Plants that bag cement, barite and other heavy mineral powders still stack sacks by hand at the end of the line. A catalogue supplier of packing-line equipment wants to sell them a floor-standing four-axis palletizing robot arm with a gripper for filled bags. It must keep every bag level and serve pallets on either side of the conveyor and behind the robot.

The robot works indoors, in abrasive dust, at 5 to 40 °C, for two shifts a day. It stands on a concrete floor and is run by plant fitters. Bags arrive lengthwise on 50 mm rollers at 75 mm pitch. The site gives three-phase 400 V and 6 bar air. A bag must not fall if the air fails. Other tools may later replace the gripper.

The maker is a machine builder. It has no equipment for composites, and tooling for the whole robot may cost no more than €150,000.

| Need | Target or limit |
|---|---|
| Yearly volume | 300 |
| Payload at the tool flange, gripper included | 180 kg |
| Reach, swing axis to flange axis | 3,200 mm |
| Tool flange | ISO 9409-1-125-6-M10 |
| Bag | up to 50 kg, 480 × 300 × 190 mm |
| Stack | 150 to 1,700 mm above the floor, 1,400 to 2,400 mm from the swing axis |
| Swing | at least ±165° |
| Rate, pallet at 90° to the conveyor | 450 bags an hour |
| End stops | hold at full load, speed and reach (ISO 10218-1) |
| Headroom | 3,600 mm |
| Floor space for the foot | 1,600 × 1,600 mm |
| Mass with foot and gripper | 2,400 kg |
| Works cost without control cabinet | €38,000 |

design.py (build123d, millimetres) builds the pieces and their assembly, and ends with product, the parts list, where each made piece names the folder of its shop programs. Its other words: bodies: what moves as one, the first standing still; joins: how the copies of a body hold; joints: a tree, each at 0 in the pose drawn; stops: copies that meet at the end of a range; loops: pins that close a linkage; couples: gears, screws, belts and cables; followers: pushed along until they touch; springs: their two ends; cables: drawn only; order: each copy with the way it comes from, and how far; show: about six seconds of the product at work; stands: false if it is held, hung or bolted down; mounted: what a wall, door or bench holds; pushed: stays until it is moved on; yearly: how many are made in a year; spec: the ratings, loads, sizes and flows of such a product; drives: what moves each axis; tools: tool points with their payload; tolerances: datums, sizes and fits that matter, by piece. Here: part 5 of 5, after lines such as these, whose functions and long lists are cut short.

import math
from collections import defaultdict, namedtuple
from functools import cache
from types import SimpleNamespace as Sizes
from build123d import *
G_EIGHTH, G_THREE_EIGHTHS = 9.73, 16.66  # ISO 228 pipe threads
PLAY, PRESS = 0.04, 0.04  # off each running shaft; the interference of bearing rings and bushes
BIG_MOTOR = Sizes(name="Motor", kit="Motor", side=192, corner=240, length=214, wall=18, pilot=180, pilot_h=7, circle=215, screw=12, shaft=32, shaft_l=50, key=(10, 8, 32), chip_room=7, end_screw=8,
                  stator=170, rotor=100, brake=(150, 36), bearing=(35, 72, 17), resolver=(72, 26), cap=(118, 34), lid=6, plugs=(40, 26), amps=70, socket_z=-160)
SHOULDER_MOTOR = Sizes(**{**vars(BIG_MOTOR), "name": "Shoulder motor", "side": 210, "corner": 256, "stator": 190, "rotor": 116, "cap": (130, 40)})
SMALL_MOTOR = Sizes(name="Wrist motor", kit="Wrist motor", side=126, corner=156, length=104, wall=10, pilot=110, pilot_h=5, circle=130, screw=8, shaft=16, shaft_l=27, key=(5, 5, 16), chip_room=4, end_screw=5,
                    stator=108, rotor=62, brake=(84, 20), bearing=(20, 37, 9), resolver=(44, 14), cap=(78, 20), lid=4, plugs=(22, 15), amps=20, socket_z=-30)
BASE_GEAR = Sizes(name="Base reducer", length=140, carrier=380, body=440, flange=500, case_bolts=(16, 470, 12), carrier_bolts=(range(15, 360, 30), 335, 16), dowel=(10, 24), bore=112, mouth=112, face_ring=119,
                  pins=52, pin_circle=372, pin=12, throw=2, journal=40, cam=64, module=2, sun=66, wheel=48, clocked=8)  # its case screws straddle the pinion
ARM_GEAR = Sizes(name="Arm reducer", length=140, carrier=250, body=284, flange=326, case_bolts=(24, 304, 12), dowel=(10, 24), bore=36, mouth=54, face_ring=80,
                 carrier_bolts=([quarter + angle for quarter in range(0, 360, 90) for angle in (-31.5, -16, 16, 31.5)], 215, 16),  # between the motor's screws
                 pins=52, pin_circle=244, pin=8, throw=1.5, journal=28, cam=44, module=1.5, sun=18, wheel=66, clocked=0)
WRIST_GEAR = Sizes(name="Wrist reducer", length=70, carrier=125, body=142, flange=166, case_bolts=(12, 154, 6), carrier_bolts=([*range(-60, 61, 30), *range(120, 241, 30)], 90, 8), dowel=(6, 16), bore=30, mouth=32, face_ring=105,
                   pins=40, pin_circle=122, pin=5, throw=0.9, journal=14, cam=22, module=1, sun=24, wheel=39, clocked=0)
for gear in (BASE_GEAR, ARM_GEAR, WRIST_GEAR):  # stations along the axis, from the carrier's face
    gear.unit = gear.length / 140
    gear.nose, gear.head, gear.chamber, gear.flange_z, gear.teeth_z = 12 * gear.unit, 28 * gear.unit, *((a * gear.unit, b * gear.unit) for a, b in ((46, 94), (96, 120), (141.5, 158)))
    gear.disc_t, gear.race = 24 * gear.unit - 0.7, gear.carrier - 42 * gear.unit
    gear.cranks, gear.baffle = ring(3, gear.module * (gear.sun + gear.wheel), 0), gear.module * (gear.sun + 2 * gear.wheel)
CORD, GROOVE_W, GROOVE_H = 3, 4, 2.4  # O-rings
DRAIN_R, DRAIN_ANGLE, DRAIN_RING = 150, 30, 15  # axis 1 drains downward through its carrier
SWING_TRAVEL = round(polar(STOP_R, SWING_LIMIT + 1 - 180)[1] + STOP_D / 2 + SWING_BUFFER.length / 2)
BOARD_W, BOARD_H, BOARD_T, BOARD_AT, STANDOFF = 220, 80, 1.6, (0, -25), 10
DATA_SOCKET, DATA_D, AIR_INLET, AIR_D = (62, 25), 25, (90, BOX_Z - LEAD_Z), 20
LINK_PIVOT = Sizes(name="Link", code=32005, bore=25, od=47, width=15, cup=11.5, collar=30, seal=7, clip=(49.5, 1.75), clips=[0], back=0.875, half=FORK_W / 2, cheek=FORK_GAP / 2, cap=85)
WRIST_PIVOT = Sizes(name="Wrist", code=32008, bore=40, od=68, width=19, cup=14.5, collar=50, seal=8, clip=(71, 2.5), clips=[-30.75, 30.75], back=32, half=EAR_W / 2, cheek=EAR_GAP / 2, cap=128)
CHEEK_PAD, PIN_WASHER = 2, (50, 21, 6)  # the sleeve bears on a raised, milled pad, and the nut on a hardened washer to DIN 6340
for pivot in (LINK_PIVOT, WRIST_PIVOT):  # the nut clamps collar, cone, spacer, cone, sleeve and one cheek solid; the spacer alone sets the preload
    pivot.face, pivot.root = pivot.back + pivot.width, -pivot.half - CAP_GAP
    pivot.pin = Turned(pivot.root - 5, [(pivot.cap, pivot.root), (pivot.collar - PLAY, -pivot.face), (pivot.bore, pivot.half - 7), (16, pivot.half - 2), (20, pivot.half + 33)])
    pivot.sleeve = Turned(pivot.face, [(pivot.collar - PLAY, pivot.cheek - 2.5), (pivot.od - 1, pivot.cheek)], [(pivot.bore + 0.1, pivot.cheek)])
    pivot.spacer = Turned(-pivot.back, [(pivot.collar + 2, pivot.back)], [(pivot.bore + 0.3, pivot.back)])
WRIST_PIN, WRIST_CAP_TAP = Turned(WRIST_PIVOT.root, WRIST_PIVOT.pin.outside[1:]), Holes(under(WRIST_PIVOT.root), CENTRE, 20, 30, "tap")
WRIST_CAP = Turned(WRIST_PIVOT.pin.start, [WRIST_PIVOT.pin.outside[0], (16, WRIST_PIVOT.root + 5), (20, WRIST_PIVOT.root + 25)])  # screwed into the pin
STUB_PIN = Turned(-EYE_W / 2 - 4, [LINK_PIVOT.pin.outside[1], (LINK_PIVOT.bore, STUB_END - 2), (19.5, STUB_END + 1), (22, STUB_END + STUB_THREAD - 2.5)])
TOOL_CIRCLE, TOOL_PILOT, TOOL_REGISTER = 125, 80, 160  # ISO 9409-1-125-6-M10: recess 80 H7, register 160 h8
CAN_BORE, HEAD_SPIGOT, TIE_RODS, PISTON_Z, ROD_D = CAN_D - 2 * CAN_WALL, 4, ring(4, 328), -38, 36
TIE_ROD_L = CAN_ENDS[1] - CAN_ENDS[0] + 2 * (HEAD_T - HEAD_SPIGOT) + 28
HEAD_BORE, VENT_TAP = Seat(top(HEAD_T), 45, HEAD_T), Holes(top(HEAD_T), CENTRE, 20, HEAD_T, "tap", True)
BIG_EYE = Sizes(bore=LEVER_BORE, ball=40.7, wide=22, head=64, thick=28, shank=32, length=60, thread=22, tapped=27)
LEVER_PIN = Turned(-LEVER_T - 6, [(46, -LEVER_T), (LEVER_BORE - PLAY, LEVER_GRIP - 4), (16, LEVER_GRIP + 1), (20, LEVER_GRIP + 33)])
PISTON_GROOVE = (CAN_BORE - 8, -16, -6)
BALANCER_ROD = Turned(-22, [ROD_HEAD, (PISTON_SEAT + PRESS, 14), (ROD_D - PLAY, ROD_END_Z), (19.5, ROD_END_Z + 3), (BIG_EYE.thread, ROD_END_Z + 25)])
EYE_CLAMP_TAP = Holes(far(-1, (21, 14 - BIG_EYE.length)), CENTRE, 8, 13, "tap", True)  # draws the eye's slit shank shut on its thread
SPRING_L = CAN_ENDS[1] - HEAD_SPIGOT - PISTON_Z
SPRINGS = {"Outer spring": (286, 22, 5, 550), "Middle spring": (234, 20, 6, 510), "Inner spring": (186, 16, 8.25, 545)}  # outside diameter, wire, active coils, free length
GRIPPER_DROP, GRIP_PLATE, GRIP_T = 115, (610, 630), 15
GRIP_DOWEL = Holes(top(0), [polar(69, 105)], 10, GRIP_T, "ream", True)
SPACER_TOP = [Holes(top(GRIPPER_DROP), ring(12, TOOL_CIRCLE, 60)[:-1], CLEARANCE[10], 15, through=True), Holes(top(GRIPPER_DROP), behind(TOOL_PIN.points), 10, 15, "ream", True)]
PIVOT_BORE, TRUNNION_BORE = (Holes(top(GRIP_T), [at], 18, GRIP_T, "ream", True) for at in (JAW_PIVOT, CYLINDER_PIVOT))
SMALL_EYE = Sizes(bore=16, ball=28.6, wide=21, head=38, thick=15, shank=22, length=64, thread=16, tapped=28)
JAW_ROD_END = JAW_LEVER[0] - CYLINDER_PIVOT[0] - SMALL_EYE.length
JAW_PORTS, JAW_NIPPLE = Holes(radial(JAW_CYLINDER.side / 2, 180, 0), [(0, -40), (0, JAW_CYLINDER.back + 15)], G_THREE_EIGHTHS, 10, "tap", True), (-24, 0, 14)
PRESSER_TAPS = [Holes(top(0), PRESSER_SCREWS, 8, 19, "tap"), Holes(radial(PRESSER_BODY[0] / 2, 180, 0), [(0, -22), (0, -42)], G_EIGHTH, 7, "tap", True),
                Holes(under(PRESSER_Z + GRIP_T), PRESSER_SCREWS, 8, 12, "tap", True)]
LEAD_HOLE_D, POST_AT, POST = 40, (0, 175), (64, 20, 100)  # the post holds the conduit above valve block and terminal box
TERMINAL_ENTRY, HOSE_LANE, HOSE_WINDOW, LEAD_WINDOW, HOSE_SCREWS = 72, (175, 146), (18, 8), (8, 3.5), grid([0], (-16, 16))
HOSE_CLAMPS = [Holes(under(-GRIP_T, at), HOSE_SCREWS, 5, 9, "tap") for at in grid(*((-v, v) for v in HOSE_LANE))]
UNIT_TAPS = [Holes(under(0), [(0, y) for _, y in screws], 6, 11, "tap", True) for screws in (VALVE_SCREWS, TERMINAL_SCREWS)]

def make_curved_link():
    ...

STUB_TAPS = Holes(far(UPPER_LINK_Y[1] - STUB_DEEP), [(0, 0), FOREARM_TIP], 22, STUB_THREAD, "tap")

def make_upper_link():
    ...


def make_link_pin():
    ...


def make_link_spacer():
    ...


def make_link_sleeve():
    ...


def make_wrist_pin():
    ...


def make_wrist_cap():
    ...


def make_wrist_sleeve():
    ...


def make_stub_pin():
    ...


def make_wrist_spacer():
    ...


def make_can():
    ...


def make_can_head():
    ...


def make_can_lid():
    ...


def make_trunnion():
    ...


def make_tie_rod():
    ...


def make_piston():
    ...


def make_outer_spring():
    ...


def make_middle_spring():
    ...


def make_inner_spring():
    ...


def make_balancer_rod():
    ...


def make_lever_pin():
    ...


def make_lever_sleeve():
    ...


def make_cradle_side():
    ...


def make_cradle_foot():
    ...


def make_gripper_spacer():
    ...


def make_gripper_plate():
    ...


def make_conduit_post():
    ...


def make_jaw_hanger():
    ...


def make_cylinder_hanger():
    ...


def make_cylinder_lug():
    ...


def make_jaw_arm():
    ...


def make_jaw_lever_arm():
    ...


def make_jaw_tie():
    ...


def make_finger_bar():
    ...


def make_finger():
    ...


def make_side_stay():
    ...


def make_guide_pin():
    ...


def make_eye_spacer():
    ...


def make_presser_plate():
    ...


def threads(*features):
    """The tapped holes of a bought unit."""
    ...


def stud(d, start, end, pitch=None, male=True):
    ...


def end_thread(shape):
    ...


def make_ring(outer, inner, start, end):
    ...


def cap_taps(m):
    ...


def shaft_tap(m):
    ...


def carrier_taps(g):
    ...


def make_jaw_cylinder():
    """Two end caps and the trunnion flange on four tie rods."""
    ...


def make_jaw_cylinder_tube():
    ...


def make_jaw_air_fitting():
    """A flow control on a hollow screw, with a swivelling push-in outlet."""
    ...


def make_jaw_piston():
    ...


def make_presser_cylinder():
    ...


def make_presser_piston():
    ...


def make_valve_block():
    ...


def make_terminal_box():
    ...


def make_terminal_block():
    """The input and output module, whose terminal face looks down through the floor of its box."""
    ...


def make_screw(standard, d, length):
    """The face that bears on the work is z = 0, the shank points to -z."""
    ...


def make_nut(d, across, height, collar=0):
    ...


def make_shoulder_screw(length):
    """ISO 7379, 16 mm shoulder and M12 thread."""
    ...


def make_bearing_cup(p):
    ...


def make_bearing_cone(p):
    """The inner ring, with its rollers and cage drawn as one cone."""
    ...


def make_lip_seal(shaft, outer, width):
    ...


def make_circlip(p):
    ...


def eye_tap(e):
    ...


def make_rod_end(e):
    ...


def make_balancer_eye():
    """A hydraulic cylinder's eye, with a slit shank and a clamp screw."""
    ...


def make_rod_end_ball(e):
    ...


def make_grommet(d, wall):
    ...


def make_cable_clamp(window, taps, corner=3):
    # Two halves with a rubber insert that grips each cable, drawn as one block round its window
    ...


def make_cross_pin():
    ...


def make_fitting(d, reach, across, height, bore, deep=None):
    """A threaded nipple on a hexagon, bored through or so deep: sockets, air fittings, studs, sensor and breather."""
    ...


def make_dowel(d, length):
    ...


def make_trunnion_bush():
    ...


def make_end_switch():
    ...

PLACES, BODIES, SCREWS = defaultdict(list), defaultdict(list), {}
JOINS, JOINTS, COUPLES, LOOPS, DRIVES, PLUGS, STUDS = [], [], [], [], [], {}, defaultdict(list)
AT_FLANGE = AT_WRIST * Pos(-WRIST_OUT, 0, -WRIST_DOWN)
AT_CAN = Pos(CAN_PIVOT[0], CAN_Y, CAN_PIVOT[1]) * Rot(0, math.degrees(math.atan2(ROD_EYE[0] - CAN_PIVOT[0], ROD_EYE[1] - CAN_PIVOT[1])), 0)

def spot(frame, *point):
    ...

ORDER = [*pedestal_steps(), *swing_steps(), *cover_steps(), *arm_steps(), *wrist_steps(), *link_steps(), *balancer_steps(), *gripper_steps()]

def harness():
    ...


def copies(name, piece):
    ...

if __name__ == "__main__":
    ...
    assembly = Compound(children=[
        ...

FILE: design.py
        *copies("Wrist bearing cup", make_bearing_cup(WRIST_PIVOT)),  # Wrist bearing cup
        *copies("Wrist bearing cone", make_bearing_cone(WRIST_PIVOT)),  # Wrist bearing cone
        *copies("Wrist lip seal", make_lip_seal(WRIST_PIVOT.collar, WRIST_PIVOT.od, WRIST_PIVOT.seal)),  # Wrist lip seal
        *copies("Wrist spacer", make_wrist_spacer()),  # Wrist spacer
        *copies("Wrist sleeve", make_wrist_sleeve()),  # Wrist sleeve
        *copies("Wrist pin", make_wrist_pin()),  # Wrist pin
        *copies("Wrist cap", make_wrist_cap()),  # Wrist cap
        *copies("Pin washer", make_ring(*PIN_WASHER[:2], 0, PIN_WASHER[2])),  # Pin washer
        *copies("Pin locknut", make_nut(20, 30, 18, 6)),  # Pin locknut
        *copies("Link circlip", make_circlip(LINK_PIVOT)),  # Link circlip
        *copies("Link bearing cup", make_bearing_cup(LINK_PIVOT)),  # Link bearing cup
        *copies("Link bearing cone", make_bearing_cone(LINK_PIVOT)),  # Link bearing cone
        *copies("Link lip seal", make_lip_seal(LINK_PIVOT.collar, LINK_PIVOT.od, LINK_PIVOT.seal)),  # Link lip seal
        *copies("Link spacer", make_link_spacer()),  # Link spacer
        *copies("Link sleeve", make_link_sleeve()),  # Link sleeve
        *copies("Curved link", make_curved_link()),  # Curved link
        *copies("Link pin", make_link_pin()),  # Link pin
        *copies("Upper link", make_upper_link()),  # Upper link
        *copies("Stub pin", make_stub_pin()),  # Stub pin
        *copies("Piston", make_piston()),  # Piston
        *copies("Balancer rod", make_balancer_rod()),  # Balancer rod
        *copies("Guide band", make_ring(CAN_BORE - 0.8, *PISTON_GROOVE)),  # Guide band
        *copies("Inner spring", make_inner_spring()),  # Inner spring
        *copies("Middle spring", make_middle_spring()),  # Middle spring
        *copies("Outer spring", make_outer_spring()),  # Outer spring
        *copies("Can", make_can()),  # Can
        *copies("Trunnion", make_trunnion()),  # Trunnion
        *copies("Can head", make_can_head()),  # Can head
        *copies("Rod bush", make_ring(HEAD_BORE.d + 2 * PRESS, ROD_D, 0, 28)),  # Rod bush
        *copies("Can lid", make_can_lid()),  # Can lid
        *copies("Tie rod", make_tie_rod()),  # Tie rod
        *copies("Tie rod nut", make_nut(12, 18, 10.8)),  # Tie rod nut
        *copies("Breather", make_fitting(20, 14, 36, 16, 4)),  # Breather
        *copies("Balancer eye", make_balancer_eye()),  # Balancer eye
        *copies("Balancer eye ball", make_rod_end_ball(BIG_EYE)),  # Balancer eye ball
        *copies("Cradle side", make_cradle_side()),  # Cradle side
        *copies("Trunnion bush", make_trunnion_bush()),  # Trunnion bush
        *copies("Cradle foot", make_cradle_foot()),  # Cradle foot
        *copies("Lever sleeve", make_lever_sleeve()),  # Lever sleeve
        *copies("Lever pin", make_lever_pin()),  # Lever pin
        *copies("Gripper plate", make_gripper_plate()),  # Gripper plate
        *copies("Bag sensor", make_fitting(12, 14, 22, 45, 16, 1)),  # Bag sensor
        *copies("Plate grommet", make_grommet(LEAD_HOLE_D, GRIP_T)),  # Plate grommet
        *copies("Conduit post", make_conduit_post()),  # Conduit post
        *copies("Hose clamp", make_cable_clamp(HOSE_WINDOW, HOSE_CLAMPS[0])),  # Hose clamp
        *copies("Lead clamp", make_cable_clamp(LEAD_WINDOW, HOSE_CLAMPS[0])),  # Lead clamp
        *copies("Presser cylinder", make_presser_cylinder()),  # Presser cylinder
        *copies("Presser piston", make_presser_piston()),  # Presser piston
        *copies("Presser end switch", make_end_switch()),  # Presser end switch
        *copies("Presser air fitting", make_fitting(G_EIGHTH, 5, 13, 20, 6)),  # Presser air fitting
        *copies("Presser plate", make_presser_plate()),  # Presser plate
        *copies("Finger bar", make_finger_bar()),  # Finger bar
        *copies("Finger", make_finger()),  # Finger
        *copies("Side stay", make_side_stay()),  # Side stay
        *copies("Cross pin", make_cross_pin()),  # Cross pin
        *copies("Guide pin", make_guide_pin()),  # Guide pin
        *copies("Jaw lever arm", make_jaw_lever_arm()),  # Jaw lever arm
        *copies("Jaw arm", make_jaw_arm()),  # Jaw arm
        *copies("Jaw tie", make_jaw_tie()),  # Jaw tie
        *copies("Jaw cylinder", make_jaw_cylinder()),  # Jaw cylinder
        *copies("Jaw cylinder tube", make_jaw_cylinder_tube()),  # Jaw cylinder tube
        *copies("Jaw piston", make_jaw_piston()),  # Jaw piston
        *copies("Jaw end switch", make_end_switch()),  # Jaw end switch
        *copies("Jaw air fitting", make_jaw_air_fitting()),  # Jaw air fitting
        *copies("Rod nut", make_nut(16, 24, 8)),  # Rod nut
        *copies("Jaw rod end", make_rod_end(SMALL_EYE)),  # Jaw rod end
        *copies("Jaw rod end ball", make_rod_end_ball(SMALL_EYE)),  # Jaw rod end ball
        *copies("Eye spacer", make_eye_spacer()),  # Eye spacer
        *copies("Rod end screw", make_screw("ISO4762", 16, 55)),  # Rod end screw
        *copies("Cylinder lug", make_cylinder_lug()),  # Cylinder lug
        *copies("Pivot bush", make_ring(PIVOT_BORE.d + 2 * PRESS, 16, 0, GRIP_T)),  # Pivot bush
        *copies("Cylinder hanger", make_cylinder_hanger()),  # Cylinder hanger
        *copies("Jaw hanger", make_jaw_hanger()),  # Jaw hanger
        *copies("Pivot screw", make_shoulder_screw(16)),  # Pivot screw
        *copies("Gripper spacer", make_gripper_spacer()),  # Gripper spacer
        *copies("Dowel 10x24", make_dowel(10, 24)),  # Dowel 10x24
        *copies("Valve block", make_valve_block()),  # Valve block
        *copies("Terminal box", make_terminal_box()),  # Terminal box
        *copies("Terminal block", make_terminal_block()),  # Terminal block
        *copies("Button screw M6x12", make_screw("ISO7380", 6, 12)),  # Button screw M6x12
        *copies("Button screw M6x16", make_screw("ISO7380", 6, 16)),  # Button screw M6x16
        *copies("Button screw M8x12", make_screw("ISO7380", 8, 12)),  # Button screw M8x12
        *copies("Cap screw M3x6", make_screw("ISO4762", 3, 6)),  # Cap screw M3x6
        *copies("Cap screw M4x8", make_screw("ISO4762", 4, 8)),  # Cap screw M4x8
        *copies("Cap screw M4x20", make_screw("ISO4762", 4, 20)),  # Cap screw M4x20
        *copies("Cap screw M5x20", make_screw("ISO4762", 5, 20)),  # Cap screw M5x20
        *copies("Cap screw M5x25", make_screw("ISO4762", 5, 25)),  # Cap screw M5x25
        *copies("Cap screw M5x90", make_screw("ISO4762", 5, 90)),  # Cap screw M5x90
        *copies("Cap screw M6x25", make_screw("ISO4762", 6, 25)),  # Cap screw M6x25
        *copies("Cap screw M6x50", make_screw("ISO4762", 6, 50)),  # Cap screw M6x50
        *copies("Cap screw M8x20", make_screw("ISO4762", 8, 20)),  # Cap screw M8x20
        *copies("Cap screw M8x25", make_screw("ISO4762", 8, 25)),  # Cap screw M8x25
        *copies("Cap screw M8x30", make_screw("ISO4762", 8, 30)),  # Cap screw M8x30
        *copies("Cap screw M8x45", make_screw("ISO4762", 8, 45)),  # Cap screw M8x45
        *copies("Cap screw M8x180", make_screw("ISO4762", 8, 180)),  # Cap screw M8x180
        *copies("Cap screw M10x30", make_screw("ISO4762", 10, 30)),  # Cap screw M10x30
        *copies("Cap screw M12x35", make_screw("ISO4762", 12, 35)),  # Cap screw M12x35
        *copies("Cap screw M12x50", make_screw("ISO4762", 12, 50)),  # Cap screw M12x50
        *copies("Cap screw M12x200", make_screw("ISO4762", 12, 200)),  # Cap screw M12x200
        *copies("Cap screw M16x50", make_screw("ISO4762", 16, 50)),  # Cap screw M16x50
        *copies("Cap screw M16x55", make_screw("ISO4762", 16, 55)),  # Cap screw M16x55
        *copies("Countersunk screw M4x12", make_screw("ISO10642", 4, 12)),  # Countersunk screw M4x12
        *copies("Countersunk screw M8x30", make_screw("ISO10642", 8, 30)),  # Countersunk screw M8x30
        *copies("Flange screw M8x20", make_screw("flanged", 8, 20)),  # Flange screw M8x20
        *copies("Flange screw M16x45", make_screw("flanged", 16, 45)),  # Flange screw M16x45
        *copies("Hexagon bolt M24x120", make_screw("ISO4017", 24, 120)),  # Hexagon bolt M24x120
        *copies("Set screw M8x8", make_screw("ISO4026", 8, 8)),  # Set screw M8x8
    ])


def made(material, finish, *names, **more):
    return {name: {"folder": name.lower().replace(" ", "_"), "material": material, "finish": finish, **more} for name in names}


def bought(unit, material, finish, grams, tapped=None):
    return {"bought": unit, "material": material, "finish": finish, "grams": grams, **({"threads": tapped} if tapped else {})}

def motor_pieces(m, unit, grams):
    parts = (("housing", "aluminium A356", MOTOR_GREY, threads(cap_taps(m))), ("stator", "electrical steel M270-35A", "copper", None), ("rotor", "steel C45", "ground steel", threads(shaft_tap(m))),
             ("brake", "steel C45", "blackened steel", None), ("resolver", "electrical steel M270-35A", "brass", None), ("bearing", BEARING_STEEL, "ground steel", None))
    return {**{f"{m.name} {part}": bought(unit, material, finish, mass, tapped) for (part, material, finish, tapped), mass in zip(parts, grams)},
            f"{m.name} hood": bought(f"protective hood for {m.side} mm frame", "PA6-GF30", MOTOR_GREY, grams[6]),
            f"{m.kit} key": bought("parallel key DIN 6885 A {} x {} x {}".format(*m.key), "steel C45", "steel", grams[7]),
            f"{m.kit} plug": bought(f"keyed circular power plug, {m.plugs[0]} mm, 630 V {m.amps} A, on its lead", "zinc", "blackened steel", grams[8]),
            f"{m.kit} signal plug": bought(f"keyed circular signal plug, {m.plugs[1]} mm, 9 poles, screened, on its lead", "zinc", "blackened steel", grams[9]),
            f"{m.kit} O-ring": {"bought": f"ORING {m.pilot - 5}x{CORD}"}}


def reducer_pieces(g, unit, grams):
    parts = (("carrier", "ductile iron", "steel", threads(carrier_taps(g))), ("case", "ductile iron", "blackened steel", None), ("crank", BEARING_STEEL, "ground steel", None),
             ("disc", BEARING_STEEL, "ground steel", None), ("main bearing", BEARING_STEEL, "ground steel", None), ("lip seal", "rubber NBR", "black rubber", None))
    return {**{f"{g.name} {part}": bought(unit, material, finish, mass, tapped) for (part, material, finish, tapped), mass in zip(parts, grams)},
            f"{g.name} face O-ring": {"bought": f"ORING {g.face_ring}x{CORD}"}, f"{g.name} spigot O-ring": {"bought": f"ORING {g.body - 5}x{CORD}"}}


def pivot_pieces(p, grams, finish, *tapped):
    unit = f"taper roller bearing {p.code}, {p.bore} x {p.od} x {p.width}"
    return {f"{p.name} bearing cup": bought(unit, BEARING_STEEL, "ground steel", grams[0]), f"{p.name} bearing cone": bought(unit, BEARING_STEEL, "ground steel", grams[1]),
            f"{p.name} lip seal": bought(f"rotary shaft seal {p.collar} x {p.od} x {p.seal}, type A, nbr", "rubber NBR", "black rubber", grams[2]),
            f"{p.name} circlip": {**bought(f"bore circlip DIN 472 {p.od} x {p.clip[1]}", "spring steel", "blackened steel", grams[3]), "flexible": True},
            **made(ALLOY_STEEL, finish, f"{p.name} pin", threads=end_thread(p.pin) + threads(*tapped)), **made(ALLOY_STEEL, "blackened steel", f"{p.name} sleeve"),
            **made("steel C45", "ground steel", f"{p.name} spacer")}


ORANGE, CARBON, MOTOR_GREY, WHITE = "#e8780c paint", "#343436 paint", "#38383a paint", "#e9e9ec paint"
ALLOY_STEEL, BEARING_STEEL = "alloy steel 42CrMo4", "bearing steel 100Cr6"
BASE_UNIT = "hollow cycloidal reducer with centre gear and main bearings, 4900 N m rated, 12250 N m peak, tilting moment 20000 N m"
# The controller swings the loaded arm at full reach with 2.8 rad/s2 at most: with the counterbalance's pull, that tilts the shoulder's bearings with 10.3 kN m. An emergency stop gives 13.8.
ARM_UNIT = "cycloidal reducer with main bearings, ratio 191, 4900 N m rated, 12250 N m peak, tilting moment 11000 N m (22000 momentary)"
JAW_UNIT, PRESSER_UNIT = "trunnion air cylinder 63 x 70 with two end switches, 1870 N at 6 bar, and a spring-set end lock for 2140 N", "guided air cylinder 32 x 175 with two end switches, 483 N at 6 bar"
ROCKER_UNIT = "thin section bearing 254 x 279.4 x 12.7, four-point, sealed on both sides and greased for life, 37 kN"
EYE_UNIT = "cylinder rod end M22 x 1.5 with slit clamping shank, bore 30, 62 kN, sealed on both sides"
FIELD_UNIT = "terminal box with fieldbus module 24 V, 16 inputs, 8 outputs"
PICK, PLACE = {"shoulder": 85, "elbow": -8}, {"shoulder": 105, "elbow": -55}


def true_position(pin_hole, z):
    return {"at": [*(round(v, 3) for v in pin_hole.points[0]), z], "d": pin_hole.d, "position": 0.03}


product = {
    "name": "Four-axis palletizing robot with bag gripper",
    "yearly": 300,
    "pieces": {
        **made("mild steel S235", WHITE, "Floor plate", "Pedestal shell", "Pedestal ring"),
        **made("ductile iron", ORANGE, "Base", "Column", "Rocker"),
        **made("aluminium A356", ORANGE, "Lower arm", "Gear case", "Curved link", "Wrist housing"),
        **made("aluminium A356", CARBON, "Forearm", "Connector box"),
        **made("aluminium A356", CARBON, "Upper link", threads=threads(STUB_TAPS)),
        **made("TPU", "black rubber", "Swing buffer", "Buffer", "Elbow buffer"),
        **made("ABS", "#505052 plastic", "Shroud"),
        **made("aluminium 5052-H32", CARBON, "Box lid", "Column cover"),
        **made("aluminium 5052-H32", ORANGE, "Arm hatch"),
        **made("foam", "black rubber", "Box gasket"),
        **made("FR4", "green plastic", "Resolver board"),
        **made("steel C45", "blackened steel", "Cable tube", "Elbow hub", "Motor sleeve", "Stop rod", "Piston"),
        **made("mild steel S235", "blackened steel", "Clamp ring"),
        **made("case-hardening steel 16MnCr5", "ground steel", "Base pinion", "Arm pinion", "Wrist pinion"),
        **made(ALLOY_STEEL, "blackened steel", "Tool flange", "Stop pin", "Swing plate", "Lever sleeve"),
        **made(ALLOY_STEEL, "blackened steel", "Stub pin", threads=end_thread(STUB_PIN)),
        **made(ALLOY_STEEL, "blackened steel", "Lever pin", threads=end_thread(LEVER_PIN)),
        **made("structural steel S355", "chrome", "Can", "Trunnion"),
        **made("structural steel S355", CARBON, "Can head", "Can lid"),
        **made("structural steel S355", ORANGE, "Cradle side", "Cradle foot"),
        **made("steel C45", "zinc steel", "Tie rod", threads=stud(12, 0, 25) + stud(12, TIE_ROD_L - 25, TIE_ROD_L)),
        **made(ALLOY_STEEL, "chrome", "Balancer rod", threads=end_thread(BALANCER_ROD)),
        **made("spring steel", "blackened steel", *SPRINGS),
        **made("aluminium 6061-T6", "aluminium", "Gripper spacer", "Gripper plate", "Jaw hanger", "Cylinder hanger", "Cylinder lug", "Finger bar", "Conduit post"),
        **made("aluminium 6061-T6", "#7d7d7a paint", "Jaw arm", "Jaw lever arm"),
        **made("stainless steel 304", "stainless steel", "Finger", "Side stay", "Guide pin", "Jaw tie", "Eye spacer", "Presser plate"),
        **motor_pieces(BIG_MOTOR, "AC servo motor 400 V 4.9 kW, 27 N m at standstill, 80 N m peak, with 24 V brake, resolver, winding sensor and shaft seal", (6000, 9000, 5500, 3500, 400, 290, 380, 19, 260, 90)),
        **motor_pieces(SHOULDER_MOTOR, "AC servo motor 400 V 5.4 kW, 36 N m at standstill, 108 N m peak, with 24 V brake, resolver, winding sensor and shaft seal", (8000, 12000, 7000, 3500, 400, 290, 450, 19, 260, 90)),
        **motor_pieces(SMALL_MOTOR, "AC servo motor 400 V 1.5 kW, 6 N m at standstill, 18 N m peak, with 24 V brake, resolver, winding sensor and shaft seal", (1500, 2000, 1100, 650, 110, 40, 110, 3, 60, 22)),
        **reducer_pieces(BASE_GEAR, BASE_UNIT, (52000, 48000, 2600, 13000, 2400, 200)),
        "Centre gear": bought(BASE_UNIT, "case-hardening steel 16MnCr5", "ground steel", 14500),
        **reducer_pieces(ARM_GEAR, ARM_UNIT, (24000, 16000, 1700, 5800, 1500, 130)),
        **reducer_pieces(WRIST_GEAR, "cycloidal reducer with main bearings, ratio 65, 412 N m rated, 1029 N m peak", (2900, 2100, 160, 700, 190, 20)),
        **pivot_pieces(LINK_PIVOT, (36, 74, 16, 6), ORANGE),
        **pivot_pieces(WRIST_PIVOT, (90, 180, 26, 16), "blackened steel", WRIST_CAP_TAP),
        **made("steel C45", ORANGE, "Wrist cap", threads=stud(20, *(z for _, z in WRIST_CAP.outside[1:]))),
        **made("mild steel S235", WHITE, "Harness bracket"),
        **made("TPU", "black rubber", "Fold buffer"),
        "Rocker bearing outer ring": bought(ROCKER_UNIT, BEARING_STEEL, "ground steel", 400),
        "Rocker bearing inner ring": bought(ROCKER_UNIT, BEARING_STEEL, "ground steel", 470),
        "Rocker bearing seal": bought(ROCKER_UNIT, "rubber NBR", "black rubber", 12),
        "Drain O-ring": {"bought": f"ORING {DRAIN_RING}x{CORD}"},
        "Tube lip seal": bought("rotary shaft seal 90 x 110 x 12, type A, nbr", "rubber NBR", "black rubber", 75),
        "Shaft end washer": bought("shaft end washer 38 x 9 x 4", "steel C45", "blackened steel", 33),
        "Oil plug": bought("socket screw plug M12, sealed with thread lock", "steel C45", "zinc steel", 7, stud(12, 0, -10)),
        "Dowel 16x30": {"bought": "ISO2338 16x30"},
        "Dowel 10x24": {"bought": "ISO2338 10x24"},
        "Dowel 6x16": {"bought": "ISO2338 6x16"},
        "Diamond pin": bought("diamond locating pin 16 x 30, hardened", "tool steel O1", "ground steel", 38),
        "Lifting plug": {"bought": "ISO4026 M20x16", "finish": ORANGE},
        "Flange screw M8x20": bought("socket flange screw M8 x 20, flange 17, grade 12.9", ALLOY_STEEL, "blackened steel", 16, stud(8, 0, -20)),
        "Flange screw M16x45": bought("socket flange screw M16 x 45, flange 31, grade 12.9", ALLOY_STEEL, "blackened steel", 122, stud(16, 0, -45)),
        "Pin washer": bought("heavy washer DIN 6340 M20, 50 x 21 x 6, hardened to 350 HV", "steel C45", "blackened steel", 76),
        "Shroud washer": bought("large washer ISO 7093 M6", "mild steel S235", "blackened steel", 3),
        "Lid spacer": bought("spacer washer 12 x 6.4 x 2", "mild steel S235", "zinc steel", 1),
        "Pin locknut": {"bought": "ISO7040 M20"},
        "Tie rod nut": {"bought": "ISO4032 M12"},
        "Rod nut": {"bought": "ISO4035 M16"},
        "Entry clamp": bought("split cable entry clamp 46 x 28, with rubber insert", "PA6", "black plastic", 105),
        "Plate grommet": bought("cable grommet for a 40 hole in a 15 wall", "rubber EPDM", "black rubber", 14),
        "Conduit clamp": bought("cable clamp block for 28 mm corrugated conduit, which turns in it", "PA6", "black plastic", 45),
        "Harness clamp": bought("cable clamp block 46 x 28, with rubber insert", "PA6", "black plastic", 65),
        "Base clamp": bought("cable clamp block 72 x 28, with rubber insert", "PA6", "black plastic", 85),
        "Lead clamp": bought("cable clamp block 8 x 3.5, with rubber insert", "PA6", "black plastic", 13),
        "Rod bush": bought("plain bush 36 x 45 x 28", "sintered bronze", "bronze", 105),
        "Trunnion bush": bought("flanged bush 40 x 46 x 25, flange 52 x 3", "sintered bronze", "bronze", 85),
        "Pivot bush": bought("wrapped bush 16 x 18 x 15", "phosphor bronze", "bronze", 6),
        "Guide band": bought("piston guide tape 10 x 4", "PTFE", "brown plastic", 80),
        "Breather": bought("breather M20", "brass C360", "blackened steel", 45, stud(20, 0, -14)),
        "Balancer eye": bought(EYE_UNIT, "steel C45", "blackened steel", 560, threads(eye_tap(BIG_EYE), EYE_CLAMP_TAP)),
        "Balancer eye ball": bought(EYE_UNIT, BEARING_STEEL, "ground steel", 80),
        "Jaw rod end": bought("female rod end M16, bore 16, 28.5 kN", "steel C45", "zinc steel", 160, threads(eye_tap(SMALL_EYE))),
        "Jaw rod end ball": bought("female rod end M16, bore 16, 28.5 kN", BEARING_STEEL, "ground steel", 50),
        "Pivot screw": bought("shoulder screw ISO 7379 16 x 16, M12 cut to 14 long", ALLOY_STEEL, "blackened steel", 72, stud(12, -16, -30)),
        "Rod end screw": {"bought": "ISO4762 M16x55"},
        "Jaw cylinder": bought(JAW_UNIT, "aluminium 6063-T6", CARBON, 1900, threads(JAW_PORTS)),
        "Jaw cylinder tube": bought(JAW_UNIT, "aluminium 6063-T6", "aluminium", 190),
        "Jaw piston": bought(JAW_UNIT, "steel C45", "chrome", 650, stud(16, JAW_ROD_END - 11, JAW_ROD_END + 24)),
        "Jaw end switch": bought(JAW_UNIT, "PA6", "black plastic", 5),
        "Presser cylinder": bought(PRESSER_UNIT, "aluminium 6063-T6", "aluminium", 2500, threads(*PRESSER_TAPS[:2])),
        "Presser piston": bought(PRESSER_UNIT, "steel C45", "chrome", 2000, threads(PRESSER_TAPS[2])),
        "Presser end switch": bought(PRESSER_UNIT, "PA6", "black plastic", 5),
        "Jaw air fitting": bought("elbow flow control G3/8 for 6 mm hose", "brass C360", "zinc steel", 55, stud(G_THREE_EIGHTHS, 0, -7)),
        "Presser air fitting": bought("push-in fitting G1/8 for 6 mm hose", "brass C360", "zinc steel", 10, stud(G_EIGHTH, 0, -5)),
        "Cross pin": bought("slotted spring pin ISO 8752 6 x 30, heavy duty, 26.04 kN", "spring steel", "blackened steel", 4),
        "Hose clamp": bought("cable clamp block 18 x 8, with rubber insert", "PA6", "black plastic", 14),
        "Foot washer": bought("washer ISO 7089 M24, hardened", "steel C45", "zinc steel", 32),
        "Cable entry": bought("split cable entry frame with eleven strain relief grommets", "PA6", "black plastic", 75),
        "Earth stud": bought("earth terminal stud M8 with clamp nut", "brass C360", "brass", 22, stud(8, 0, -20)),
        "Earth stud nut": {"bought": "ISO4032 M8"},
        "Valve block": bought("valve terminal, four 5/2 double solenoid valves 24 V 1 W, with inlet check valve and a regulator for the pressers", "aluminium 6063-T6", "black plastic", 1600, threads(UNIT_TAPS[0])),
        "Terminal box": bought(FIELD_UNIT, "PC", WHITE, 550, threads(UNIT_TAPS[1])),
        "Terminal block": bought(FIELD_UNIT, "PA6", "green plastic", 350),
        "Bag sensor": bought("ultrasonic sensor 24 V, M12 stud", "brass C360", "zinc steel", 60, stud(12, 0, -14)),
        "Motor socket": bought("modular heavy-duty panel connector size 24B, 690 V 70 A", "aluminium A380", "grey paint", 420),
        "Data socket": bought("circular panel connector M25, 19 poles, for 24 V 8 A supply and data", "zinc", "zinc steel", 70, stud(DATA_D, 0, -18, 1.5)),
        "Data socket nut": bought("lock nut M25 x 1.5", "brass C360", "zinc steel", 10, stud(DATA_D, 0, 5, 1.5, False)),
        "Air inlet": bought("bulkhead push-in fitting M20 for 10 mm hose", "brass C360", "zinc steel", 50, stud(AIR_D, 0, -18, 1.5)),
        "Air inlet nut": bought("lock nut M20 x 1.5", "brass C360", "zinc steel", 7, stud(AIR_D, 0, 5, 1.5, False)),
        "Standoff": bought("hexagon standoff M3 x 10, male and female", "brass C360", "brass", 2, stud(3, 0, -6) + stud(3, STANDOFF, 3, male=False)),
        **SCREWS,
    },
    "bodies": BODIES,
    "joins": JOINS,
    "joints": JOINTS,
    "stops": [{"joint": "swing buffer", "at": side * SWING_TRAVEL, "between": ["Swing buffer-1", "Base-1"]} for side in (-1, 1)],
    "followers": [{"joint": "swing buffer", "between": ["Swing buffer-1", "Stop pin-1"], "pushed": True}],
    "loops": LOOPS,
    "couples": COUPLES,
    "drives": DRIVES,
    "tools": [{"on": "Tool flange-1", "at": spot(AT_FLANGE), "payload_kg": 180}],  # with the gripper, which is for bags of up to 50 kg
    # The springs pull with up to 22 kN and take 4.8 kN m off the shoulder with the arm level, which leaves its drive 3.7 kN m at full reach and payload, and 4.8 at most, half way down.
    "springs": [{"copy": f"{name}-1", "from": ["can", spot(AT_CAN, 0, 0, PISTON_Z + SPRING_L)], "to": ["balancer rod", spot(AT_CAN, 0, 0, PISTON_Z)]} for name in SPRINGS],
    # The cabinet stands apart. It holds the fuses, the four servo drives, the brake outputs and the two-channel stop circuit, which cuts the drives and drops the brakes.
    # 400 V from the drives, through the motor socket, on the orange cables (screened, polyurethane for 90 C). Axes 1 and 2 take 19 and 21 A on 4 x 6 mm2, which bears 27 A in this bundle at 40 C;
    # axis 3 takes 19 A on 4 x 4 mm2 (21 A), axis 4 takes 5 A on 4 x 1 mm2. Each takes three times that for a second, 63 A at most, on contacts for 70 A (axis 4: 15 A on 20).
    # Earth: a core in each orange cable to its motor's housing; green-yellow leads from the motor socket and the box's lid to the stud in the base, and on from stud to stud
    # to column, lower arm and forearm. The gripper has only 24 V.
    # 24 V, 1 A for each brake, from the brake outputs: a screened pair in the same orange cables.
    # 24 V, 0.3 A through the data socket to the resolver board, which reads the four resolvers and winding sensors on the screened green cables and answers on RS-485.
    # The cabinet's battery buffers this rail: after a power cut the board counts on until the brakes have stopped the motors, and then stores the turns.
    # 24 V, 2 A and fieldbus through the data socket, on the grey cable, to the terminal box: eight outputs to the valves, nine inputs from the end switches and the bag sensor.
    # 6 bar air from the inlet, on the blue hose, to the valve block; from there two hoses go to each cylinder. The hoses are listed among the cables
    # All that passes axis 1 is sold for torsion of +-360 degrees a metre: robot cables with spiral screens and sliding tapes, a robot bonding lead and a polyurethane hose. They are not tied together where they twist.
    "cables": harness(),
    "order": ORDER,
    "tolerances": {  # each pin hole is jig-reamed from its piece's pilot
        "Tool flange": {"datums": [[TOOL_PILOT / 2 + 5, 0, 0], [TOOL_PILOT / 2, 0, 4]], "features": [true_position(SPACER_TOP[1], 5)]},
        "Gripper spacer": {"datums": [[TOOL_PILOT / 2 + 5, 0, GRIPPER_DROP], [(TOOL_PILOT - PLAY) / 2, 0, GRIPPER_DROP + 3]], "features": [true_position(SPACER_TOP[1], GRIPPER_DROP - 5), true_position(GRIP_DOWEL, 5)]},
        "Gripper plate": {"datums": [[TOOL_PILOT / 2 + 5, 0, 0], [TOOL_PILOT / 2, 0, -5]], "features": [true_position(GRIP_DOWEL, -5)]},
    },
    "show": [
        {"move": {**PICK, "rear ram": 70, "front ram": 70}, "seconds": 1.3},
        {"move": {"rear ram": 0, "front ram": 0, "rear presser": 100, "front presser": 100}, "seconds": 0.5},
        {"move": {"shoulder": 60, "elbow": -35, "swing": 40}, "seconds": 0.9},
        {"move": {**PLACE, "swing": 100, "flange": -100}, "seconds": 1.2},
        {"move": {"rear ram": 70, "front ram": 70, "rear presser": 0, "front presser": 0}, "seconds": 0.5},
        {"move": {"shoulder": 0, "elbow": 0, "swing": 0, "flange": 0, "rear ram": 0, "front ram": 0}, "seconds": 1.7},
    ],
    "stands": False,
    "mounted": ["Floor plate-1"],
    "spec": {"grams": 1200000 + 850000 + 70000,
             "mates": [["Tool flange-1", f"PCD {TOOL_CIRCLE}"]],
             "loads": [{"on": "Tool flange-1", "newtons": 1770, "way": [0, 0, -1], "at": spot(AT_FLANGE)}]},
}
